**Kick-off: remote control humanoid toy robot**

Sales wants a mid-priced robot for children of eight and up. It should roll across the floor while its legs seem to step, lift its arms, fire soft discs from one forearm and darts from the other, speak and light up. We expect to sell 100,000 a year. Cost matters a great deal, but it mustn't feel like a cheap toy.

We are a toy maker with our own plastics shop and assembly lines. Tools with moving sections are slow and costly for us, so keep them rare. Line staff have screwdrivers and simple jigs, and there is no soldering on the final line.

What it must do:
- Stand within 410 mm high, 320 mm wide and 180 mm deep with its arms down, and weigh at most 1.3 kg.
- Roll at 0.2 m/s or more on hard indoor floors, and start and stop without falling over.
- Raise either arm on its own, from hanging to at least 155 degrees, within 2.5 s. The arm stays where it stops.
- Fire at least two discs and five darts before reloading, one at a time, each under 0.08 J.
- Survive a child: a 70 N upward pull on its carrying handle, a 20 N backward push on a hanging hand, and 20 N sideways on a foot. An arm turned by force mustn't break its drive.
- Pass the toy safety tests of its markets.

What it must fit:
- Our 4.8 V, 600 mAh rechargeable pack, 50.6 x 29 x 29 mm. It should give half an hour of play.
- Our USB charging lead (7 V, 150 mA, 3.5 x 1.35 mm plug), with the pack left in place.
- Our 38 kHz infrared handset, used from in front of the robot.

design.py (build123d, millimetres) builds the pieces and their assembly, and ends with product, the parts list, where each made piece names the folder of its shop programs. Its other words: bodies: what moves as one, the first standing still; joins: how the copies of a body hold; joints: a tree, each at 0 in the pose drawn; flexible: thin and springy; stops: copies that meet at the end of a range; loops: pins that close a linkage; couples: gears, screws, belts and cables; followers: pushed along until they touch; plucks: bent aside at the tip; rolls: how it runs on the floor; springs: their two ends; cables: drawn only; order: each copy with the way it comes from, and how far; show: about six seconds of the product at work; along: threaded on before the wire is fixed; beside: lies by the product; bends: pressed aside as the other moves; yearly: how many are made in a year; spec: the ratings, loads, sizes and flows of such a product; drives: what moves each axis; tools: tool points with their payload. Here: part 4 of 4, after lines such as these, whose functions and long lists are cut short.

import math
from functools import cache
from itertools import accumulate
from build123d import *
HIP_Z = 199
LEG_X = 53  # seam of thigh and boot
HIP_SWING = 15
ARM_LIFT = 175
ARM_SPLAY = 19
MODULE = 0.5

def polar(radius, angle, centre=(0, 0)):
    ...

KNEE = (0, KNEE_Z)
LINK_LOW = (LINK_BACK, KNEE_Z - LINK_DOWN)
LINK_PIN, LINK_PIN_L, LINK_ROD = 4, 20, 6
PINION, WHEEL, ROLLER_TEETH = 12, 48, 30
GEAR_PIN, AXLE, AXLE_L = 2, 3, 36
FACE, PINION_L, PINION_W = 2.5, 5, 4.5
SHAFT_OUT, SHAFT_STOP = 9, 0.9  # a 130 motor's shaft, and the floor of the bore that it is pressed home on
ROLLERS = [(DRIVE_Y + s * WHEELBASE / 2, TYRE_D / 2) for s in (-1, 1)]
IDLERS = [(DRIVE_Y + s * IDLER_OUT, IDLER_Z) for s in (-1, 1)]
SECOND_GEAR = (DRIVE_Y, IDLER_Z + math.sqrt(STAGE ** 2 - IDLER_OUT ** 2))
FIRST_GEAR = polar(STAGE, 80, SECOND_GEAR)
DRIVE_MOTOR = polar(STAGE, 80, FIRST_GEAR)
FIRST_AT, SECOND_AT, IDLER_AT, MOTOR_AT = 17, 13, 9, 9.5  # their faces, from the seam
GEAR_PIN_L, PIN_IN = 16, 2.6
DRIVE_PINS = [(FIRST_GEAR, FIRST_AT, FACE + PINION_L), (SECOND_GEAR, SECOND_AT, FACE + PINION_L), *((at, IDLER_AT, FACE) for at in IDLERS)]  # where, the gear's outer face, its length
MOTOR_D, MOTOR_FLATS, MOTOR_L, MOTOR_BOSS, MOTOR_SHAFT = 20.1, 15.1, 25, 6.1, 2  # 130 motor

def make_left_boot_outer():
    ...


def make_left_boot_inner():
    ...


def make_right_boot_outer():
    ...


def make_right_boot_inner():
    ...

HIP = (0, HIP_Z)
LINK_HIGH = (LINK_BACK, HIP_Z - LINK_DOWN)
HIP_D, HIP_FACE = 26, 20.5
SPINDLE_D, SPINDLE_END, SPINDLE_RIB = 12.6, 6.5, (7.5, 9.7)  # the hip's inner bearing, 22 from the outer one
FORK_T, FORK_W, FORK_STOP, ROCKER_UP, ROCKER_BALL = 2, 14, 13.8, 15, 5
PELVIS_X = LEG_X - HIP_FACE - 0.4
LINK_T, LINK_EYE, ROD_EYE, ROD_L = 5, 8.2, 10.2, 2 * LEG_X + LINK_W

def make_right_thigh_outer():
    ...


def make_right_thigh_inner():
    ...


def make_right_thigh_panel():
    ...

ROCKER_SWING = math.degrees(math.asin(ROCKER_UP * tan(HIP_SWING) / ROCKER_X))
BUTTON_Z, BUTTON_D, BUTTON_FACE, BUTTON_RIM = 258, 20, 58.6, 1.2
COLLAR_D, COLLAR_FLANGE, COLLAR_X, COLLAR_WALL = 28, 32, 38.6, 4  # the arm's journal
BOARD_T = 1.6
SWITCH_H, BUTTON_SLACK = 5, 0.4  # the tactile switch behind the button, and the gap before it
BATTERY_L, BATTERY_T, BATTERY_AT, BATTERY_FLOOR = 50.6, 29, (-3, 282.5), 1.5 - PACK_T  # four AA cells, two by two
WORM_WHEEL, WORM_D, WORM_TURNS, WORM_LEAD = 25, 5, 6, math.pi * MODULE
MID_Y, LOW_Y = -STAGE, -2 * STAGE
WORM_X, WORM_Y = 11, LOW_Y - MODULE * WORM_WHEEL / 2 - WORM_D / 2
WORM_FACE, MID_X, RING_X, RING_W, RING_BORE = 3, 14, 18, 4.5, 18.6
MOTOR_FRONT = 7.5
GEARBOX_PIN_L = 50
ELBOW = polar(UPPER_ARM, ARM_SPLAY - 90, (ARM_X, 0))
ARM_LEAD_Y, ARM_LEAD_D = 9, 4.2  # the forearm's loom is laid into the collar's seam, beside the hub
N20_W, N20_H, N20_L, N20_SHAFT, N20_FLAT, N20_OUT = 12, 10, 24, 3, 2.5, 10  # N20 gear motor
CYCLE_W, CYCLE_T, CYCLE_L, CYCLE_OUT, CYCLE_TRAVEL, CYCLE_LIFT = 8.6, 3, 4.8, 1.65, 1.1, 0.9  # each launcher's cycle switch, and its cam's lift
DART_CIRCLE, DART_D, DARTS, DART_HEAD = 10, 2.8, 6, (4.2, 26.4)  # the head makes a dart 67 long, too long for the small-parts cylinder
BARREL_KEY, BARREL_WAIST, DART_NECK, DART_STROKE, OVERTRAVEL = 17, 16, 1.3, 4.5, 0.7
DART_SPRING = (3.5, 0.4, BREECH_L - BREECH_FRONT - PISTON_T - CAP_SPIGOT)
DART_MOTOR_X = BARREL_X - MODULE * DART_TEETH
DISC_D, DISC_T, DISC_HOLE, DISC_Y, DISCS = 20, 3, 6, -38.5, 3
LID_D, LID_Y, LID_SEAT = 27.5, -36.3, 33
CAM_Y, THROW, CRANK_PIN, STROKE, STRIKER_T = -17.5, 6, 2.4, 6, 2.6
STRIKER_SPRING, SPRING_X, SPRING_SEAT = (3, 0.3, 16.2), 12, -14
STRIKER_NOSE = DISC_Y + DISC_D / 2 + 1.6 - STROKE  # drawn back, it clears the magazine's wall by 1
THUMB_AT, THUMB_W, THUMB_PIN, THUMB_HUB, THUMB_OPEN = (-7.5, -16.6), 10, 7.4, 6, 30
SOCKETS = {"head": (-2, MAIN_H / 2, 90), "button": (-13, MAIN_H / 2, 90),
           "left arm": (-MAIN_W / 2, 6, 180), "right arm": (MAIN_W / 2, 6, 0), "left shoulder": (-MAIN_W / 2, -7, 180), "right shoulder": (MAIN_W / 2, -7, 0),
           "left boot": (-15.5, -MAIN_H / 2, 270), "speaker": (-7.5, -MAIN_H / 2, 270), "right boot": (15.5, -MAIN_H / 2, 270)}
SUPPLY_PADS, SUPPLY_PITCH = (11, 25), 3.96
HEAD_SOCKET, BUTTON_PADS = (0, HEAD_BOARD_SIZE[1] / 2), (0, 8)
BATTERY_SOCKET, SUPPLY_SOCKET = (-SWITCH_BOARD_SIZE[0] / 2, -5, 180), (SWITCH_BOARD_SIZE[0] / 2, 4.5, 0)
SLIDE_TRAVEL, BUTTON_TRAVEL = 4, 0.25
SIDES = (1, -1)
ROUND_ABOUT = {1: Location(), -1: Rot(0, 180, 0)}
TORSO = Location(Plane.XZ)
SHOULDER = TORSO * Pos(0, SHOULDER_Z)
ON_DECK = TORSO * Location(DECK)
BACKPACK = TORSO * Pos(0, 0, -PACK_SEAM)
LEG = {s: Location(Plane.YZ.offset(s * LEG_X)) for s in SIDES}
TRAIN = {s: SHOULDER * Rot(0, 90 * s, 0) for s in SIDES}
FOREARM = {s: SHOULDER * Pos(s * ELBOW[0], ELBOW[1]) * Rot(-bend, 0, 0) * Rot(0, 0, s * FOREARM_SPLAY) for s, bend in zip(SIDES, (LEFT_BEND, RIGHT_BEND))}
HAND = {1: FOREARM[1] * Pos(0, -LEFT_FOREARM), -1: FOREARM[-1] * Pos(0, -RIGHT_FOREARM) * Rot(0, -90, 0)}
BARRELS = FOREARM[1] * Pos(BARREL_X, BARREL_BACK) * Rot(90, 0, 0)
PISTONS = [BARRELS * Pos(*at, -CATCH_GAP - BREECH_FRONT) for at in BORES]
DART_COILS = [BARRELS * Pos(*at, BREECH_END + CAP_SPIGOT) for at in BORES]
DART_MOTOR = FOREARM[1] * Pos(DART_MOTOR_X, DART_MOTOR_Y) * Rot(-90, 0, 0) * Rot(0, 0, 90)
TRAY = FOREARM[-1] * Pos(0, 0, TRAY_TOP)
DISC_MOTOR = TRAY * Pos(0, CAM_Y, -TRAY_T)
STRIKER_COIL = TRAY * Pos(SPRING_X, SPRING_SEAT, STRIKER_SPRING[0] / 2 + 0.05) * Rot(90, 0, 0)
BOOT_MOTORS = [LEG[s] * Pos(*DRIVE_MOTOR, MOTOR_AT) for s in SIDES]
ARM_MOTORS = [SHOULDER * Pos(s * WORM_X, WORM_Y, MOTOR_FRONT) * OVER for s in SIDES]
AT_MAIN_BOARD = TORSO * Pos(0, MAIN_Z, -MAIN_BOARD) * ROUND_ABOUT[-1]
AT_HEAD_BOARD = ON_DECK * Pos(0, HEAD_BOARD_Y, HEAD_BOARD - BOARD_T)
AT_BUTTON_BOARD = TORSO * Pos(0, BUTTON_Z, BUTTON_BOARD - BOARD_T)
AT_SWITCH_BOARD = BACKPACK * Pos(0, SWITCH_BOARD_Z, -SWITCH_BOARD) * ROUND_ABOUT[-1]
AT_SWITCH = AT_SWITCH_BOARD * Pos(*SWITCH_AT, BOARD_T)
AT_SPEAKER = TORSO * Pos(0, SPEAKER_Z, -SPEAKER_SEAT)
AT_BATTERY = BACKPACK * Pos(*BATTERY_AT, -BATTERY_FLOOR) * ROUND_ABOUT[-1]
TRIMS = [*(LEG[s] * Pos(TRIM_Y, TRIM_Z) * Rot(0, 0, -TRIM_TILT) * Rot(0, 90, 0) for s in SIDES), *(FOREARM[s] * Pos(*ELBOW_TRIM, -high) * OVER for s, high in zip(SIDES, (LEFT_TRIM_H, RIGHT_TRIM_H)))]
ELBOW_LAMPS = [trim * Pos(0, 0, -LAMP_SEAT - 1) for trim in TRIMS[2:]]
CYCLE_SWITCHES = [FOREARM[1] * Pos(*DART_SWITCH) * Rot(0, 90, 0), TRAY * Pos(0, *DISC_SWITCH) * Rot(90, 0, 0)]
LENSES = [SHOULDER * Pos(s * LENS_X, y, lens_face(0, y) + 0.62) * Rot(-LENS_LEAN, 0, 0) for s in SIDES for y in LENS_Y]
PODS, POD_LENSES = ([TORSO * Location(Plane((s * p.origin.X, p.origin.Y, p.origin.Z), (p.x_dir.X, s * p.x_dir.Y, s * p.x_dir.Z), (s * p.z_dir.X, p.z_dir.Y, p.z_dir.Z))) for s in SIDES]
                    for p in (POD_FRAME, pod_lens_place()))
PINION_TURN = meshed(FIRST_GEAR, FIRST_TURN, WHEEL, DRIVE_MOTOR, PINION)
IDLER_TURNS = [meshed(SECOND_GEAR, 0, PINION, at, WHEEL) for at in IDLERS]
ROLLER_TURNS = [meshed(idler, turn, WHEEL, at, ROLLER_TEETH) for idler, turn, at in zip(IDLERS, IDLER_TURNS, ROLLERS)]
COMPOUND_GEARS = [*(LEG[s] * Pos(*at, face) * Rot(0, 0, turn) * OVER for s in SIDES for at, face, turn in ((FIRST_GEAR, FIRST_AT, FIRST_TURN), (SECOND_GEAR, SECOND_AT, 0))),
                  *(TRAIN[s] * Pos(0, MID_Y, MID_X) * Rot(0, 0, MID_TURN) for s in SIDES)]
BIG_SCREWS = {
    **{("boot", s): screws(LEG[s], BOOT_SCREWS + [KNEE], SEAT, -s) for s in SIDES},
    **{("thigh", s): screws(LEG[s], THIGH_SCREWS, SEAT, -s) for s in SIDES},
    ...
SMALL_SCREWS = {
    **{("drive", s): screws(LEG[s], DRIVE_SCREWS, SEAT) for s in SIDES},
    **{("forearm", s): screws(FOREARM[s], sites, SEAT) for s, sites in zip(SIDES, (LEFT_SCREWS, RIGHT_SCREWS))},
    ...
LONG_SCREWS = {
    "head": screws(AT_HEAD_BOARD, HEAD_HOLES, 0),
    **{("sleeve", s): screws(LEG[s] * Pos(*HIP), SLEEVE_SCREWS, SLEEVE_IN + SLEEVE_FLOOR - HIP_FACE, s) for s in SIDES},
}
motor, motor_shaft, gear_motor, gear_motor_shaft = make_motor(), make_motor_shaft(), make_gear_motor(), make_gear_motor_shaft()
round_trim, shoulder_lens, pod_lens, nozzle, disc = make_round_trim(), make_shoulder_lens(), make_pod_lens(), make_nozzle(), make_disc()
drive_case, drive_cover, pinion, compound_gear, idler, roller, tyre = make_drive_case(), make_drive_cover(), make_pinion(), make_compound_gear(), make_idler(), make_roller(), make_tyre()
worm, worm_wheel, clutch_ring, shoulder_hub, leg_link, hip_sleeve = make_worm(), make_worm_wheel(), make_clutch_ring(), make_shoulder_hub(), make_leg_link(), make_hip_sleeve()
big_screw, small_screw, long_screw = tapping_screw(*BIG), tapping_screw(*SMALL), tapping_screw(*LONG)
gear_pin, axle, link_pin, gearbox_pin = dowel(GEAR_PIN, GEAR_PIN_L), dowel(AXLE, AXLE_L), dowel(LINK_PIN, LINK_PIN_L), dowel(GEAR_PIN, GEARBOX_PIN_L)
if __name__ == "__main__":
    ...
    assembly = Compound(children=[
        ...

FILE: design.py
        LEG[-1] * make_right_thigh_outer(),  # Right thigh outer-1
        LEG[-1] * make_right_thigh_inner(),  # Right thigh inner-1
        LEG[-1] * make_right_thigh_panel(),  # Right thigh panel-1
        *[LEG[s] * Pos(*HIP, -s * HIP_FACE) * ROUND_ABOUT[-s] * hip_sleeve for s in SIDES],  # Hip sleeve
        *[LEG[s] * Pos(*LINK_HIGH) * leg_link for s in SIDES],  # Leg link
        *[LEG[s] * Pos(*LINK_LOW, -LINK_PIN_L / 2) * link_pin for s in SIDES],  # Link pin
        LEG[1] * make_left_boot_outer(),  # Left boot outer-1
        LEG[1] * make_left_boot_inner(),  # Left boot inner-1
        LEG[-1] * make_right_boot_outer(),  # Right boot outer-1
        LEG[-1] * make_right_boot_inner(),  # Right boot inner-1
        *[place * round_trim for place in TRIMS],  # Round trim
        *[LEG[s] * drive_case for s in SIDES],  # Drive case
        *[LEG[s] * drive_cover for s in SIDES],  # Drive cover
        *[place * motor for place in BOOT_MOTORS + ARM_MOTORS],  # Motor
        *[place * motor_shaft for place in BOOT_MOTORS + ARM_MOTORS],  # Motor shaft
        *[place * Pos(0, 0, SHAFT_OUT - PINION_W) * Rot(0, 0, PINION_TURN) * pinion for place in BOOT_MOTORS],  # Pinion
        *[place * compound_gear for place in COMPOUND_GEARS],  # Compound gear
        *[LEG[s] * Pos(*at, IDLER_AT - FACE) * Rot(0, 0, turn) * idler for s in SIDES for at, turn in zip(IDLERS, IDLER_TURNS)],  # Idler
        *[LEG[s] * Pos(*at) * Rot(0, 0, turn) * roller for s in SIDES for at, turn in zip(ROLLERS, ROLLER_TURNS)],  # Roller
        *[LEG[s] * Pos(*at) * tyre for s in SIDES for at in ROLLERS],  # Tyre
        *[LEG[s] * Pos(*at, -AXLE_L / 2) * axle for s in SIDES for at in ROLLERS],  # Axle
        *[LEG[s] * Pos(*at, face + PIN_IN - GEAR_PIN_L) * gear_pin for s in SIDES for at, face, _ in DRIVE_PINS],  # Gear pin
        *[place * big_screw for group in BIG_SCREWS.values() for place in group],  # Shell screw
        *[place * small_screw for group in SMALL_SCREWS.values() for place in group],  # Small screw
        *[place * long_screw for group in LONG_SCREWS.values() for place in group],  # Long screw
    ])


# ---------------------------------------------------------------- the product
WHITE, GREY, DARK, BLUE, SILVER, NATURAL = "#f2f2f0 plastic", "#8e9196 plastic", "#45464a plastic", "#1252b8 plastic", "#b9bcc0 plastic", "#e8e4d4 plastic"
SIDE = {1: "left", -1: "right"}
X, Y, Z = [1, 0, 0], [0, 1, 0], [0, 0, 1]
MOTOR, GEAR_MOTOR = "small brushed DC motor 130 with knurled shaft and suppression ring, 6 V, 12500 rpm", "N20 gear motor with 3 mm D shaft, 6 V, 100 rpm"
SLIDE_SWITCH, TACTILE_SWITCH = "slide switch SPDT 12.7 x 6.9, three legs at 4.7, 4 mm travel, 5 A", "tactile switch 6 x 6 x 5"
CYCLE_SWITCH = "miniature limit switch 8.6 x 4.8 x 3 with sprung pin plunger, normally open, 50 mA"


def spot(frame, *point):
    return [round(v, 2) for v in (frame * Pos(*point)).position]


def aim(frame, *way):
    return [round(v, 4) for v in (frame * Pos(*way)).position - frame.position]


def made(material, finish, *names):
    return {name: {"folder": name.lower().replace(" ", "_"), "material": material, "finish": finish} for name in names}


def handed(*names):
    return [f"{side} {name}" for name in names for side in ("Left", "Right")]


def copies(name, *numbers):
    return [f"{name}-{n}" for n in numbers]


def numbered(name, groups):
    ends = accumulate(len(group) for group in groups.values())
    return {key: copies(name, *range(end - len(group) + 1, end + 1)) for (key, group), end in zip(groups.items(), ends)}


def shaft(d, length, more=""):
    return {"bought": f"plated steel toy shaft {d} x {length}{more}", "material": "steel", "finish": "steel", "grams": round(d * d * length * 0.00616, 1)}


BIG_ONES, SMALL_ONES, LONG_ONES = numbered("Shell screw", BIG_SCREWS), numbered("Small screw", SMALL_SCREWS), numbered("Long screw", LONG_SCREWS)
DART_SPRINGS, DART_PISTONS = (copies(name, *range(1, DARTS + 1)) for name in ("Dart spring", "Dart piston"))
DISC_STACK = dict(zip(("lower disc", "middle disc", "upper disc"), copies("Disc", *range(1, DISCS + 1))))


def hinge(name, on, moves, at, axis, **more):
    return {"name": name, "type": "hinge", "on": on, "moves": moves, "at": at, "axis": axis, **more}


def slide(name, on, at, axis, travel, **more):
    return {"name": name, "type": "slide", "on": on, "moves": name, "at": at, "axis": axis, "range": [0, travel], **more}


def geared(follows, drive, ratio, follower, driver):
    return {"follows": follows, "drive": drive, "ratio": ratio, "between": [follower, driver]}


def put(names, way=None, travel=30):
    return {"put": [names] if isinstance(names, str) else names, **({"from": way, "travel": travel} if way else {})}


def rolled_in(name, pitch_y, radius, lift):
    """A shaft of the shoulder gearbox comes down beside its place, goes into mesh, and rolls the last of the way into its seats."""
    return {"put": [name], "turn": {"at": spot(SHOULDER, 0, pitch_y), "axis": back(X), "angle": math.degrees(math.asin(lift / radius))}, "path": [[0, 0.2, 1.2], [0, 30, 0]]}


def swung_in(name):
    """A leg hooks its fork over the rocker's ball, and swings about that into its bearings."""
    return {"put": [name], "turn": {"at": spot(TORSO, 0, HIP_Z + ROCKER_UP), "axis": X, "angle": 40}, "path": [[0, *polar(8, 40 - 90)], [0, 60, 0]]}


def group(name, *steps):
    return {"group": name, "steps": list(steps)}


def back(way):
    return [-v for v in way]


def limbs(s):
    """What one side has: its bodies, joins, joints, couples, drives and the groups that are built aside."""
    side, cap, n = SIDE[s], SIDE[s].capitalize(), 1 if s > 0 else 2
    one, two = lambda name: f"{name}-{n}", lambda name: copies(name, 2 * n - 1, 2 * n)
    own, pins = lambda name: f"{cap} {name}-1", copies("Gear pin", *range(4 * n - 3, 4 * n + 1))
    (first, second), mid, arm_shaft = two("Compound gear"), f"Compound gear-{n + 4}", f"Motor shaft-{n + 2}"
    out, boot, arm, thigh = [s, 0, 0], f"{side} boot", f"{side} arm", f"{side} thigh"
    launcher = ["Barrel cluster-1", "Breech-1", "Breech cap-1", "Dart catch-1", *DART_SPRINGS] if s > 0 else ["Visor-1", "Disc tray-1", "Striker spring-1", *SMALL_ONES["tray"]]
    bodies = {
        arm: [one("Shoulder hub"), one("Clutch ring"), *(own(f"{part} {half}") for part in ("upper arm", "forearm", "hand") for half in ("front", "back")), *two("Shoulder lens"), one("Wrist ring"),
              f"Round trim-{n + 2}", one("Lamp"), one("Gear motor"), one("Cycle switch"), *launcher, *BIG_ONES["upper arm", s], *SMALL_ONES["forearm", s], *SMALL_ONES["hand", s]],
        f"{side} thumb": [one("Thumb")],
        f"{side} cycle switch": [one("Cycle switch plunger")],
        f"{side} shoulder gear": [mid],
        f"{side} worm wheel": [one("Worm wheel")],
        f"{side} worm": [one("Worm"), arm_shaft],
        thigh: [own("thigh outer"), own("thigh inner"), own("thigh panel"), one("Hip sleeve"), *BIG_ONES["thigh", s], *LONG_ONES["sleeve", s]],
        f"{side} link": [one("Leg link")],
        boot: [own("boot outer"), own("boot inner"), one("Round trim"), one("Link pin"), one("Drive case"), one("Drive cover"), one("Motor"), *two("Axle"), *pins, *BIG_ONES["boot", s], *SMALL_ONES["drive", s]],
        f"{side} pinion": [one("Pinion"), one("Motor shaft")],
        f"{side} first gear": [first],
        f"{side} second gear": [second],
        **{f"{side} {end} idler": [idler] for end, idler in zip(("front", "rear"), two("Idler"))},
        **{f"{side} {end} roller": list(pair) for end, *pair in zip(("front", "rear"), two("Roller"), two("Tyre"))},
    }
    joins = [[one("Worm"), arm_shaft, "press"], [one("Pinion"), one("Motor shaft"), "press"],
             *([tyre, roller, "press"] for tyre, roller in zip(two("Tyre"), two("Roller"))), *([lens, own("upper arm front"), "glue"] for lens in two("Shoulder lens")),
             [own("thigh panel"), own("thigh outer"), "glue"], [one("Round trim"), own("boot outer"), "glue"], [f"Round trim-{n + 2}", own("forearm back"), "glue"],
             [own("chest pod"), "Torso front-1", "glue"], [one("Pod lens"), own("chest pod"), "glue"], [one("Nozzle"), "Tank cover-1", "glue"], [one("Lamp"), own("forearm back"), "glue"]]
    spin = lambda name, on, frame, at, axis=X: hinge(f"{side} {name}", on, f"{side} {name}", spot(frame, *at), axis)
    joints = [
        hinge(f"{side} shoulder", "torso", arm, spot(SHOULDER, s * COLLAR_X, 0), back(X), range=[0, ARM_LIFT]),
        spin("shoulder gear", "torso", TRAIN[s], (0, MID_Y, MID_X + 3), back(X)),
        spin("worm wheel", "torso", TRAIN[s], (0, LOW_Y, WORM_X), back(X)),
        spin("worm", "torso", SHOULDER, (s * WORM_X, WORM_Y, MOTOR_FRONT), Y),
        hinge(f"{side} thumb", arm, f"{side} thumb", spot(HAND[s], *THUMB_AT), aim(HAND[s], 0, 0, -1), range=[0, THUMB_OPEN], holds_by=[one("Thumb"), own("hand front")]),
        slide(f"{side} cycle switch", arm, spot(CYCLE_SWITCHES[n - 1], 0, 0, 0), aim(CYCLE_SWITCHES[n - 1], 0, 0, -1), CYCLE_TRAVEL),
        # the boots' gear trains hold the stride where the rollers leave it
        hinge(f"{side} hip", "torso", thigh, spot(TORSO, s * PELVIS_X, HIP_Z), X, range=[-HIP_SWING, HIP_SWING], holds_by="load"),
        hinge(f"{side} knee", thigh, boot, spot(LEG[s], *KNEE), X, range=[-HIP_SWING, HIP_SWING]),
        hinge(f"{side} link", "torso", f"{side} link", spot(LEG[s], *LINK_HIGH), X, range=[-HIP_SWING, HIP_SWING]),
        spin("pinion", boot, LEG[s], (*DRIVE_MOTOR, MOTOR_AT)),
        spin("first gear", boot, LEG[s], (*FIRST_GEAR, FIRST_AT - 3)),
        spin("second gear", boot, LEG[s], (*SECOND_GEAR, SECOND_AT - 3)),
        *(spin(f"{end} idler", boot, LEG[s], (*at, IDLER_AT - 1)) for end, at in zip(("front", "rear"), IDLERS)),
        *(spin(f"{end} roller", boot, LEG[s], at) for end, at in zip(("front", "rear"), ROLLERS)),
    ]
    step, last = -WHEEL / PINION, -ROLLER_TEETH / WHEEL
    mesh = lambda follows, drive, *more: geared(f"{side} {follows}", f"{side} {drive}", *more)
    couples = [
        mesh("shoulder gear", "shoulder", step, mid, one("Clutch ring")),
        mesh("worm wheel", "shoulder gear", step, one("Worm wheel"), mid),
        mesh("worm", "worm wheel", WORM_WHEEL, one("Worm"), one("Worm wheel")),
        mesh("front idler", "front roller", last, two("Idler")[0], two("Roller")[0]),
        mesh("second gear", "front idler", step, second, two("Idler")[0]),
        mesh("rear idler", "second gear", 1 / step, two("Idler")[1], second),
        mesh("rear roller", "rear idler", 1 / last, two("Roller")[1], two("Idler")[1]),
        mesh("first gear", "second gear", step, first, second),
        mesh("pinion", "first gear", step, one("Pinion"), first),
    ]
    # a 130 motor gives 0.8 mN m at its best and 3 at stall: 400 to 1 at 39 % up to the clutch's 0.3 N m, and 40 to 1 at 66 %
    drives = [{"joint": f"{side} shoulder", "by": [f"Motor-{n + 2}", arm_shaft], "rated": 0.125, "peak": 0.3, "speed": 120},
              {"joint": f"{side} front roller", "by": [one("Motor"), one("Motor shaft")], "rated": 0.02, "peak": 0.08, "speed": 1200}]
    into = back(X)
    leg = [
        group(f"{side} boot motor", put([one("Motor"), one("Motor shaft")]), put(one("Pinion"), X, 10)),
        *(group(f"{side} wheel {k}", put(roller), put(tyre, into, 15)) for k, (roller, tyre) in enumerate(zip(two("Roller"), two("Tyre")))),
        group(f"{side} drive", put(one("Drive case")), put(pins, into), put(first, into), put(second, into), put(two("Idler"), into), put(two("Axle"), into, 45),
              put([f"@{side} wheel 0"], into), put([f"@{side} wheel 1"], into), put([f"@{side} boot motor"], into), put(one("Drive cover"), into), put(SMALL_ONES["drive", s], into, 20)),
        group(thigh, put(own("thigh inner")), put(one("Hip sleeve"), back(out), 20), put(LONG_ONES["sleeve", s], out), put(one("Leg link"), out, 20), put(own("thigh outer"), out, 20),
              put(BIG_ONES["thigh", s], back(out), 40), put(own("thigh panel"), out, 15)),
        group(f"{side} leg", put(own("boot outer")), put([f"@{side} drive"], back(out), 40), put(one("Link pin"), back(out)), put([f"@{thigh}"], back(out), 40), put(own("boot inner"), back(out), 40),
              put(BIG_ONES["boot", s], back(out), 40), put(one("Round trim"), aim(TRIMS[n - 1], 0, 0, 1), 10)),
    ]
    front, up, switch = aim(FOREARM[s], 0, 0, 1), aim(HAND[s], 0, 0, 1), [one("Cycle switch"), one("Cycle switch plunger")]
    if s > 0:
        along = aim(BARRELS, 0, 0, 1)
        aside = [group("dart motor", put(["Gear motor-1", "Gear motor shaft-1"]), put("Dart pinion-1", back(along), 15)),
                 group("barrels", put("Breech-1"), put(DART_PISTONS, back(along), 20), put(DART_SPRINGS, back(along), 20), put("Breech cap-1", back(along), 10), put("Dart catch-1", along, 20),
                       put("Dart cam-1", along), put("Barrel cluster-1", along, 10), put("Dart gear-1", back(along), 10)),
                 group("dart launcher", put(["@barrels"]), put(["@dart motor"], aim(FOREARM[s], -1, 0, 0), 10))]
        inside, shut = [put(switch, front), put(["@dart launcher"], front) | {"aside": {switch[1]: aim(CYCLE_SWITCHES[0], 0, 0, -CYCLE_LIFT)}}], put(own("forearm front"), front)
    else:
        aside = [group("striker", put("Striker-1"), put("Striker spring-1", aim(TRAY, 0, 1, 0), 20)),
                 group("disc launcher", put("Disc tray-1"), put(["Gear motor-2", "Gear motor shaft-2"], back(front), 20), put(["@striker"], front, 15), put("Disc crank-1", front, 15), put(switch, front, 10)),
                 group("magazine lid", put("Magazine lid-1"), put("Feed spring-1", back(front), 10)),
                 group("hump", put(own("forearm front")), put(["@disc launcher"], back(front), 40), put(SMALL_ONES["tray"], back(front), 40), put("Visor-1", aim(FOREARM[s], 0, -1, 0), 10),
                       *(put(disc, front, 20) for disc in DISC_STACK.values()), put(["@magazine lid"], front, 10))]
        inside, shut = [], put(["@hump"], front, 40)
    limb = [
        *aside,
        group(f"{side} hand", put(own("hand back")), put(one("Thumb"), up, 15), put(own("hand front"), up, 15), put(SMALL_ONES["hand", s], back(up), 25), put(one("Wrist ring"), aim(HAND[s], 0, 1, 0), 20)),
        group(f"{side} upper arm", put(own("upper arm back")), put(own("upper arm front"), back(Y), 10), put(BIG_ONES["upper arm", s], Y, 40), put(two("Shoulder lens"), aim(LENSES[0], 0, 0, 1), 10)),
        group(arm, put(own("forearm back")), put(one("Lamp"), front, 35), put([f"@{side} upper arm"], front), put([f"@{side} hand"], front), *inside, shut, put(SMALL_ONES["forearm", s], back(front), 35), put(f"Round trim-{n + 2}", back(front), 10)),
        group(f"{side} arm motor", put([f"Motor-{n + 2}", arm_shaft]), put(one("Worm"), Y, 15)),
        group(f"{side} clutch", put(one("Shoulder hub")), put(one("Clutch ring"), back(out), 10)),
    ]
    return bodies, joins, joints, couples, drives, leg + limb


BODIES, JOINS, JOINTS, COUPLES, DRIVES, GROUPS = (left | right if isinstance(left, dict) else left + right for left, right in zip(*map(limbs, SIDES)))


def cable(finish, d, run):
    """run: (body, point) from end to end."""
    points = [Vector(p) for _, p in run]
    steps = [(b - a).normalized() for a, b in zip(points, points[1:])]
    ways = [(a + b).normalized() for a, b in zip(steps[:1] + steps, steps + steps[-1:])]
    return {"d": d, "finish": finish, "through": [[on, [round(v, 2) for v in p], [round(v, 3) for v in way]] for (on, _), p, way in zip(run, points, ways)]}


def via(on, frame, *points):
    return [(on, spot(frame, *p)) for p in points]


def twin(starts, run, ends, d=0.9, layer=0, colour="red"):
    """A coloured and a black wire side by side, each from its own pin to its own terminal; in a loom, so many wires off its middle."""
    points = [Vector(starts[0][0][1]), *(Vector(p) for _, p in run), Vector(ends[0][0][1])]
    apart, middles, shifts = Vector(starts[0][0][1]) - Vector(starts[1][0][1]), [], []
    for before, point, after in zip(points, points[1:], points[2:]):
        way = (after - before).normalized()
        apart = (apart - way * apart.dot(way)).normalized()
        middles.append(point + way.cross(apart) * layer * (d + 0.1))
        shifts.append(apart * (d / 2 + 0.05))
    return [cable(f"{shade} plastic", d, [*start, *((on, middle + shift * sign) for (on, _), middle, shift in zip(run, middles, shifts)), *end])
            for shade, sign, start, end in zip((colour, "black"), (1, -1), starts, ends)]


def mouth(frame, socket, z, spread=1, shift=0):
    """Two wires where they leave a side-entry socket."""
    x, y, facing = socket
    return [via("torso", frame * Pos(x, y, z) * Rot(0, 0, facing), (-2, shift + s * spread, 0), (2, shift + s * spread, 0)) for s in SIDES]


def plug(name, spread=1, shift=0):
    return mouth(AT_MAIN_BOARD, SOCKETS[name], BOARD_T + 2.4, spread, shift)


def lugs(on, frame, spread, depth, lead):
    """A motor's two terminals, and the way up to them."""
    return [via(on, frame, (s * spread + lead[0], lead[1], lead[2] - depth), (s * spread, 0, -depth)) for s in SIDES]

def limb_cables(s):
    """Each lead is soldered on beforehand. A boot's plug passes the hip sleeve before the thigh is shut; an arm's loom is laid into the seams of forearm, elbow and collar."""
    side, n, arm = SIDE[s], s < 0, f"{SIDE[s]} arm"
    across = lambda *points: [(s * x, y, z) for x, y, z in points]
    to_boot = (via("torso", TORSO, *across((15.5, 247, -19), (10, 230, -13), (6, 216, -10), (6, 207, -9), (3.2, 201, -4.5), (3.6, HIP_Z, -0.8)))
               + via(f"{side} thigh", LEG[s], (0, HIP_Z, -s * (LEG_X - SPINDLE_END - 1)), (0, HIP_Z, -s * HIP_FACE), (0, HIP_Z, -s * 6), (-4, 195, -s), (-11, 176, 0), (-14, 145, 0), (-13.5, 118, 0), (-13.5, 110, 0))
               + via(f"{side} boot", LEG[s], (-8, 100, -2), (-14, 90, -10), (-9, 76, -18.5), (-8.8, 67, -20.5)))
    to_shoulder = via("torso", TORSO, *across((33, 279.5, -17), (31, 281, 4), (26, 279, 21), (15, 273, 32)))
    to_forearm = (via("torso", SHOULDER, *across((33.5, -1, -20), (34, 7, -15), (31.5, 12, -8), (32, 11, -2)))
                  + via(arm, SHOULDER, *across((COLLAR_X - 2, ARM_LEAD_Y, 0), (COLLAR_X + 6, ARM_LEAD_Y, 0), (54, 5, 0), (62, -7, 0), (71, -24, 0), (77.5, -41, 0), (*ELBOW, 0), (*polar(10, ARM_SPLAY - 90, ELBOW), 0))))
    if s > 0:
        to_motor = via(arm, FOREARM[s], (-3, -16, -3), (-3, -24, -3), (2, -42, 0))
        motor = [via(arm, FOREARM[s], (4, -50.5, z), (8, -53.3, z), (DART_MOTOR_X - 0.5, -53.3, z)) for z in (4, -4)]
        to_switch, switch = [], lugs(arm, CYCLE_SWITCHES[n], 2.5, CYCLE_L + 2, (0, 1, -2))
    else:
        to_motor, motor = [], lugs(arm, DISC_MOTOR, 4, N20_L + 2.6, (0, 6.4, -0.6))
        to_switch, switch = via(arm, FOREARM[s], (0, -11.2, 6), (0, -7, 13), (0, -0.8, 19)), lugs(arm, CYCLE_SWITCHES[n], 2.5, CYCLE_L + 2, (0, -2, -1))
    return [*twin(plug(f"{side} boot"), to_boot, lugs(f"{side} boot", BOOT_MOTORS[n], MOTOR_D * 0.33, MOTOR_L + 3, (0, 4, -2))),
            *twin(plug(f"{side} shoulder"), to_shoulder, lugs("torso", ARM_MOTORS[n], MOTOR_D * 0.33, MOTOR_L + 3, (0, -6, -1.6))),
            *twin(plug(arm, shift=-4), to_forearm + to_motor, motor, layer=-1),
            *twin(plug(arm), to_forearm + via(arm, FOREARM[s], (-4.5, -14, -8)), lugs(arm, ELBOW_LAMPS[n], 1.25, 4, (-1, 0, -2)), colour="blue"),
            *twin(plug(arm, shift=4), to_forearm + to_switch, switch, layer=1, colour="yellow")]


def pads(frame, at, spread, z, lead):
    return [via("torso", frame, (at[0] + s * spread[0], at[1] + s * spread[1], z + lead), (at[0] + s * spread[0], at[1] + s * spread[1], z)) for s in SIDES]


product = {
    "name": "Spaceman remote-control robot",
    "yearly": 100000,
    "pieces": {
        **made("ABS", WHITE, "Torso front", "Torso back", "Chest button", "Collar deck", "Head", "Backpack base", "Backpack frame", "Pelvis cover", "Link spacer", "Disc tray",
               *handed("upper arm front", "upper arm back", "forearm front", "forearm back", "thigh outer", "thigh inner", "boot outer", "boot inner")),
        **made("ABS", DARK, "Thumb", "Barrel cluster", "Breech", "Breech cap", *handed("chest pod", "hand front", "hand back")),
        **made("ABS", GREY, "Gearbox front", "Gearbox back", "Drive case", "Drive cover"),
        **made("ABS", SILVER, "Tank cover"),
        **made("ABS", BLUE, *handed("thigh panel")),
        **made("PC", BLUE, "Shoulder lens", "Wrist ring", "Visor", "Nozzle", "Round trim"),
        **made("PC", "#1a1c2c plastic", "Pod lens", "Brow lens"),
        **made("PC", "clear", "Dome"),
        **made("acetal (POM)", GREY, "Leg link"),
        **made("acetal (POM)", NATURAL, "Pinion", "Compound gear", "Idler", "Roller", "Worm", "Worm wheel", "Clutch ring", "Shoulder hub", "Hip sleeve", "Hip rocker", "Striker", "Disc crank", "Dart cam", "Dart gear", "Dart pinion", "Dart piston"),
        "Dart catch": {**made("acetal (POM)", NATURAL, "Dart catch")["Dart catch"], "flexible": True},
        **made("PP", DARK, "Dart"),
        "Magazine lid": {**made("PP", WHITE, "Magazine lid")["Magazine lid"], "flexible": True},
        **made("rubber NBR", "black rubber", "Tyre"),
        **made("foam", "#38c0ee plastic", "Disc"),
        **made("spring steel", "steel", "Dart spring", "Striker spring"),
        **made("FR4", "green plastic", "Main board", "Head board", "Button board", "Switch board"),
        "Shell screw": {"bought": "TAPPING 2.6x8"},
        "Small screw": {"bought": "TAPPING 2.2x6.5"},
        "Long screw": {"bought": "TAPPING 2.2x9.5"},
        "Gear pin": {"bought": f"ISO2338 {GEAR_PIN}x{GEAR_PIN_L}"},
        "Gearbox pin": shaft(GEAR_PIN, GEARBOX_PIN_L),
        "Axle": shaft(AXLE, AXLE_L),
        "Link pin": {"bought": f"ISO2338 {LINK_PIN}x{LINK_PIN_L}"},
        "Link rod": shaft(LINK_ROD, ROD_L, ", with a groove in the middle"),
        "Tank screw": {"bought": "ISO7045 M2x8"},
        "Insert": {"bought": "INSERT M2x4"},
        "Screw keeper": {"bought": "push-on retaining washer for M2 screws, 3.8 x 0.4", "material": "PA6", "finish": "white plastic", "grams": 0.01},
        "Feed spring": {"bought": "conical compression spring 12 to 8, wire 0.2, five open and four closed coils, free length 11", "material": "spring steel", "finish": "steel", "grams": 0.1},
        "Lamp": {"bought": "LED 3", "finish": "clear"},
        "Receiver": {"bought": "infrared receiver TSOP38238, 38 kHz", "material": "PC", "finish": "black plastic", "grams": 0.3},
        "Charging jack": {"bought": "DC jack 3.5 x 1.35 for circuit boards, for the USB charging lead (7 V, 150 mA)", "material": "PA6", "finish": "black plastic", "grams": 0.6},
        "Thermistor": {"bought": "NTC thermistor 10 kohm, 2.4 mm bead on two legs", "material": "PA6", "finish": "black plastic", "grams": 0.05},
        "Cycle switch": {"bought": CYCLE_SWITCH, "material": "PA6", "finish": "black plastic", "grams": 0.2},
        "Cycle switch plunger": {"bought": CYCLE_SWITCH, "material": "PA6", "finish": "white plastic", "grams": 0.01},
        "Motor": {"bought": MOTOR, "material": "steel", "finish": "zinc steel", "grams": 16.6},
        "Motor shaft": {"bought": MOTOR, "material": "steel", "finish": "steel", "grams": 0.3},
        "Gear motor": {"bought": GEAR_MOTOR, "material": "steel", "finish": "zinc steel", "grams": 8.5},
        "Gear motor shaft": {"bought": GEAR_MOTOR, "material": "steel", "finish": "steel", "grams": 0.7},
        "Battery": {"bought": "NiMH battery pack 4.8 V 600 mAh, four AA cells two by two, with lead and JST VH plug", "material": "steel", "finish": "green plastic", "grams": 80},
        "Speaker": {"bought": "mylar speaker 28 mm, 8 ohm, 0.5 W", "material": "steel", "finish": "black plastic", "grams": 6},
        "Slide switch": {"bought": SLIDE_SWITCH, "material": "steel", "finish": "zinc steel", "grams": 1},
        "Slide switch lever": {"bought": SLIDE_SWITCH, "material": "PA6", "finish": "black plastic", "grams": 0.15},
        "Tactile switch": {"bought": TACTILE_SWITCH, "material": "PA6", "finish": "black plastic", "grams": 0.2},
        "Tactile switch plunger": {"bought": TACTILE_SWITCH, "material": "PA6", "finish": "black plastic", "grams": 0.03},
    },
    "bodies": {
        "torso": ["Torso front-1"],
        **BODIES,
        "rocker": ["Hip rocker-1"],
        "dart motor": ["Gear motor shaft-1", "Dart pinion-1"],
        "dart cam": ["Dart cam-1", "Dart gear-1"],
        **{f"piston {k + 1}": [piston] for k, piston in enumerate(DART_PISTONS)},
        "disc crank": ["Gear motor shaft-2", "Disc crank-1"],
        "striker": ["Striker-1"],
        "lid": ["Magazine lid-1", "Feed spring-1"],
        **{name: [disc] for name, disc in DISC_STACK.items()},
        "button": ["Chest button-1"],
        "plunger": ["Tactile switch plunger-1"],
        "power switch": ["Slide switch lever-1"],
    },
    "joins": [
        *JOINS,
        ["Dart gear-1", "Dart cam-1", "press"], ["Dart pinion-1", "Gear motor shaft-1", "press"], ["Disc crank-1", "Gear motor shaft-2", "press"],
        ["Visor-1", "Right forearm front-1", "glue"], ["Speaker-1", "Torso back-1", "glue"], ["Breech cap-1", "Breech-1", "glue"], ["Brow lens-1", "Head-1", "glue"], ["Cycle switch-2", "Disc tray-1", "glue"],
        ["Feed spring-1", "Magazine lid-1", "press"], *([f"Insert-{k}", "Backpack frame-1", "press"] for k in (1, 2, 3)), *([f"Screw keeper-{k}", f"Tank screw-{k}", "press"] for k in (1, 2, 3)),
        ["Receiver-1", "Head board-1", "solder"], ["Charging jack-1", "Switch board-1", "solder"], ["Thermistor-1", "Switch board-1", "solder"],
        ["Slide switch-1", "Switch board-1", "solder"], ["Tactile switch-1", "Button board-1", "solder"],
    ],
    "joints": [
        *JOINTS,
        hinge("rocker", "torso", "rocker", spot(TORSO, 0, HIP_Z + ROCKER_UP), Z, range=[-ROCKER_SWING, ROCKER_SWING]),
        hinge("dart motor", "left arm", "dart motor", spot(DART_MOTOR, 0, 0, 0), aim(BARRELS, 0, 0, 1)),
        hinge("dart cam", "left arm", "dart cam", spot(BARRELS, 0, 0, -5), aim(BARRELS, 0, 0, 1)),
        *(slide(f"piston {k + 1}", "left arm", spot(place, 0, 0, -1), aim(BARRELS, 0, 0, -1), DART_STROKE + OVERTRAVEL) for k, place in enumerate(PISTONS)),
        hinge("disc crank", "right arm", "disc crank", spot(DISC_MOTOR, 0, 0, 0), aim(TRAY, 0, 0, 1)),
        slide("striker", "right arm", spot(TRAY, 0, STRIKER_NOSE, 1), aim(TRAY, 0, 1, 0), STROKE),
        slide("lid", "right arm", spot(FOREARM[-1], 0, DISC_Y, LID_SEAT), aim(TRAY, 0, 0, 1), 30, loose=True, holds_by=["Magazine lid-1", "Right forearm front-1"]),
        *(slide(name, "right arm", spot(TRAY, 0, DISC_Y, STRIKER_T + k * DISC_T), aim(TRAY, 0, 0, 1), 18 + k, loose=True, after={"lid": 30} | {above: 18 + n for n, above in enumerate(DISC_STACK) if n > k})
          for k, name in enumerate(DISC_STACK)),
        slide("button", "torso", spot(TORSO, 0, BUTTON_Z, BUTTON_FACE), Y, BUTTON_SLACK + BUTTON_TRAVEL),
        slide("plunger", "torso", spot(AT_BUTTON_BOARD, 0, 0, BOARD_T + 3), Y, BUTTON_TRAVEL),
        slide("power switch", "torso", spot(AT_SWITCH, 0, 0, 4), X, SLIDE_TRAVEL, holds_by=["Slide switch lever-1", "Slide switch-1"]),
    ],
    "stops": [{"joint": f"{side} shoulder", "at": at, "between": [f"{side.capitalize()} upper arm front-1", f"Torso {half}-1"]} for side in SIDE.values() for at, half in ((0, "front"), (ARM_LIFT, "back"))],
    "loops": [{"between": [f"{SIDE[s]} link", f"{SIDE[s]} boot"], "at": spot(LEG[s], *LINK_LOW), "axis": X} for s in SIDES],
    "couples": [
        *COUPLES,
        geared("dart cam", "dart motor", -1, "Dart gear-1", "Dart pinion-1"),
        geared("rocker", "left hip", -ROCKER_SWING / HIP_SWING, "Hip rocker-1", "Hip sleeve-1"),
        geared("right hip", "rocker", HIP_SWING / ROCKER_SWING, "Hip sleeve-2", "Hip rocker-1"),
    ],
    "followers": [
        {"joint": "striker", "between": ["Striker-1", "Disc crank-1"], "toward": -1},
        {"joint": "plunger", "between": ["Tactile switch plunger-1", "Chest button-1"], "toward": -1},
        {"joint": "left cycle switch", "between": ["Cycle switch plunger-1", "Dart pinion-1"], "toward": -1},
        {"joint": "right cycle switch", "between": ["Cycle switch plunger-2", "Disc crank-1"], "toward": -1},
    ],
    "plucks": [["Dart catch-1", "Dart cam-1"]],
    "bends": [["Magazine lid-1", "Right forearm front-1"]],
    "springs": [
        {"copy": "Striker spring-1", "from": ["right arm", spot(STRIKER_COIL, 0, 0, 0)], "to": ["striker", spot(STRIKER_COIL, 0, 0, STRIKER_SPRING[2])]},
        *({"copy": spring, "from": ["left arm", spot(place, 0, 0, 0)], "to": [f"piston {k + 1}", spot(place, 0, 0, DART_SPRING[2])]} for k, (spring, place) in enumerate(zip(DART_SPRINGS, DART_COILS))),
    ],
    "beside": copies("Dart", *range(1, DARTS + 1)),
    "rolls": {"along": back(Y), "wheels": [[f"{side} {end} roller", f"Tyre-{2 * i + k + 1}"] for i, side in enumerate(SIDE.values()) for k, end in enumerate(("front", "rear"))]},
    "drives": [
        *DRIVES,
        {"joint": "dart motor", "by": ["Gear motor-1", "Gear motor shaft-1"], "rated": 0.03, "peak": 0.1, "speed": 480},
        {"joint": "disc crank", "by": ["Gear motor-2", "Gear motor shaft-2"], "rated": 0.03, "peak": 0.1, "speed": 480},
    ],
    "tools": [{"on": f"{SIDE[s].capitalize()} hand front-1", "at": spot(HAND[s], -12, -33, 0), "payload_kg": 0.02} for s in SIDES],
    # Rails: 4.8 V from the pack through the slide switch and a 2 A resetting fuse, which a diode trips if the pack is reversed. About 1 A in play, and 3.6 A
    # while all motors start or stall (0.66 A each 130, 0.22 A each N20), on 10 A plugs and 20 AWG wire. 4.5 V behind D1 for receiver and lamps, 40 mA; 3.3 V from U6 for controller and sound memory, 20 mA.
    # Charging: with the switch off, its third leg joins the pack to the jack through a diode, a resistor and Q4; the USB lead gives 150 mA.
    # U7 on the switch board, a timer fed by the lead, opens Q4 after 5 h, or once the thermistor against the pack reaches 50 degrees C, until the lead is unplugged.
    # Boot motors: the two bridges of U2; a pair runs through each hip sleeve, thigh and knee. They ramp up and down over 0.5 s, so that the robot doesn't rear.
    # Shoulder motors: the two bridges of U3; a pair runs round each side of the gearbox.
    # Dart and disc motors: the two bridges of U4. Their cycle switches: inputs of U1. Elbow lamps: Q2. These three pairs run through each arm's collar and elbow.
    # Every bridge has a shunt that U1 reads: it stops a motor that stalls for 0.5 s, and finds an arm's ends by the load of its slipping clutch.
    # Speaker: Q1, by a pair with slack to hold the back 60 off. Chest button: an input of U1, by a pair. Infrared receiver and dome lamps: an input of U1 and Q3, by two pairs.
    "cables": [
        *twin([via("torso", AT_BATTERY, (-BATTERY_L / 2, 7 + s, 22), (-BATTERY_L / 2 - 3, 7 + s, 22)) for s in SIDES], via("torso", BACKPACK, (28.8, 296, -21)),
              [wire[::-1] for wire in mouth(AT_SWITCH_BOARD, BATTERY_SOCKET, BOARD_T + 3.5, SUPPLY_PITCH / 2)], 1.5),
        *twin([wire[::-1] for wire in pads(AT_MAIN_BOARD, SUPPLY_PADS, (-SUPPLY_PITCH / 2, 0), BOARD_T, 3)],
              via("torso", TORSO, (-10, 307, -27), (-10, 300, -27), *((*polar(6.5, a, (-4, 294)), -27) for a in range(180, 440, 45)), (-4, 303, -27), (-6.5, 307, -27), (-6.5, 311, -28),
                  (-6.5, 314.5, -34), (-6.5, 317, -42), (-6.5, 319.6, -46.5), (-7, 319.6, -49.5), (-11, 319.6, -52), (-18, 319.6, -52), (-24, 319.6, -51.5), (-28.5, 318, -51)),
              [wire[::-1] for wire in mouth(AT_SWITCH_BOARD, SUPPLY_SOCKET, -3.5, SUPPLY_PITCH / 2)], 1.5),
        *twin(plug("speaker", 1.25), via("torso", TORSO, (9, 249, -21), (19, 238, -18), (14, 225, -19), (0, 222, -20), (-13, 227, -19), (-15, 240, -20), (-7, 249, -21)), pads(AT_SPEAKER, (0, 10.5), (3, 0), 2.6, 3)),
        *twin(plug("button", 2), via("torso", TORSO, (17, 320, -17), (28, 314, -4), (30.5, 308, 13), (28, 290, 22), (24, 283, 27), (12, 276, 35)), pads(AT_BUTTON_BOARD, BUTTON_PADS, (1.5, 0), 0, -4)),
        *(wire for x in (-2, 2) for wire in twin(plug("head", shift=x), via("torso", TORSO, (2 + x / 1.5, 324, -20), (x / 1.5, 331, -8)),
                                                 [via("torso", AT_HEAD_BOARD, *((x + s, HEAD_SOCKET[1] + y, -2.4) for y in (3, -2))) for s in SIDES])),
        *limb_cables(1),
        *limb_cables(-1),
    ],
    "order": [
        *GROUPS,
        group("middle shaft", put("Gearbox pin-1"), put("Compound gear-5", X), put("Compound gear-6", back(X))),
        group("low shaft", put("Gearbox pin-2"), put("Worm wheel-1", X), put("Worm wheel-2", back(X))),
        group("shoulders", put("Gearbox front-1"), *(put([f"@{side} arm motor"], Y, 45) for side in SIDE.values()),
              rolled_in("@low shaft", WORM_Y + WORM_D / 2, MODULE * WORM_WHEEL / 2, 1.1), rolled_in("@middle shaft", LOW_Y + MODULE * PINION / 2, MODULE * WHEEL / 2, 1.1),
              *(rolled_in(f"@{side} clutch", MID_Y + MODULE * PINION / 2, MODULE * WHEEL / 2, 2.8) for side in SIDE.values()),
              put("Gearbox back-1", Y), put(SMALL_ONES["gearbox"], Y, 25), put(["@left arm"], X, 15), put(["@right arm"], back(X), 15)),
        group("head", put("Head-1"), put("Brow lens-1", aim(ON_DECK, 0, 0, -1), 25)),
        group("head board", put("Head board-1"), put("Receiver-1", aim(ON_DECK, 0, 0, 1), 10)),
        group("helmet", put("Collar deck-1"), put(["@head"], aim(ON_DECK, 0, 0, 1), 10), put(["@head board"], aim(ON_DECK, 0, 0, -1)), put(LONG_ONES["head"], aim(ON_DECK, 0, 0, -1), 15), put("Dome-1", aim(ON_DECK, 0, 0, 1))),
        group("button board", put("Button board-1"), put(["Tactile switch-1", "Tactile switch plunger-1"], back(Y), 10)),
        group("switch board", put("Switch board-1"), put(["Slide switch-1", "Slide switch lever-1"], Y, 10), put("Charging jack-1", back(Y), 10), put("Thermistor-1", Y, 10)),
        group("back", put("Torso back-1"), put("Speaker-1", back(Y), 40)),
        group("frame", put("Backpack frame-1"), put(copies("Insert", 1, 2, 3), Y, 15)),
        group("tank", put("Tank cover-1"), put(copies("Nozzle", 1, 2), back(Z), 10), put(copies("Tank screw", 1, 2, 3), Y, 25), put(copies("Screw keeper", 1, 2, 3), back(Y), 25)),
        put("Torso front-1"),
        *(put(f"{name}-1", aim(place, 0, 0, 1), 15) for name, place in zip(handed("chest pod"), PODS)),
        *(put(f"Pod lens-{k + 1}", aim(place, 0, 0, 1), 10) for k, place in enumerate(POD_LENSES)),
        {"put": ["@helmet"], "path": [aim(ON_DECK, 0, 0, -22), [0, 70, 0]]},
        put("Chest button-1", Y, 70),
        put(["@button board"], Y, 60),
        put(SMALL_ONES["button board"], Y, 60),
        put("Hip rocker-1", Y, 20),
        *(swung_in(f"@{side} leg") for side in SIDE.values()),
        put(["@shoulders"], Y, 110),
        put(BIG_ONES["gearbox ears"], Y, 40),
        put("Main board-1", Y, 20),
        put(SMALL_ONES["main board"], Y, 20),  # every lead is plugged in now, while the torso lies open
        put(["@back"], Y, 60),
        put(BIG_ONES["torso"], Y, 45),
        put(copies("Link spacer", 1, 2), Y, 20),
        put("Link rod-1", X, 130),
        put("Pelvis cover-1", Y, 25),
        put(BIG_ONES["pelvis"], Y, 25),
        put("Backpack base-1", Y, 10),
        put(BIG_ONES["backpack"], Y, 20),
        put(["@frame"], Y, 10),
        put(SMALL_ONES["frame"], Y, 15),
        put(["@switch board"], Y, 15),
        put(SMALL_ONES["switch board"], Y, 15),
        put("Battery-1", Y, 35),
        put(["@tank"], Y, 35),
        put(copies("Dart", *range(1, DARTS + 1)), Z, 10),
    ],
    "show": [
        {"light": True, "seconds": 0.4},
        {"move": {"left hip": -12, "roll": 30}, "seconds": 0.7},
        {"move": {"left hip": 12, "roll": 70}, "seconds": 0.8},
        {"move": {"left hip": 0, "roll": 100, "left shoulder": 70, "right shoulder": 58}, "seconds": 1},
        {"move": {"disc crank": 360, "dart motor": 360}, "seconds": 0.9, "steady": True},
        {"move": {"left shoulder": 150, "right shoulder": 150}, "seconds": 0.9},
        {"move": {"left shoulder": 0, "right shoulder": 0}, "seconds": 1.4},
    ],
    "spec": {
        "grams": 1100,  # an estimate
        "volts": 4.8,
        "run_hours": 0.5,
        "size": [None, None, 366],
        # a child's pull on the handle, a push on each hand against the arm's lower stop, and one on a boot
        "loads": [{"on": "Backpack frame-1", "newtons": 70, "way": Z, "at": spot(BACKPACK, 0, 360, -2)},
                  *({"on": f"{SIDE[s].capitalize()} hand front-1", "newtons": 20, "way": Y, "at": spot(HAND[s], 6, -28, 0)} for s in SIDES),
                  {"on": "Left boot outer-1", "newtons": 20, "way": X, "at": spot(LEG[1], -30, 12, 28)}],
    },
}
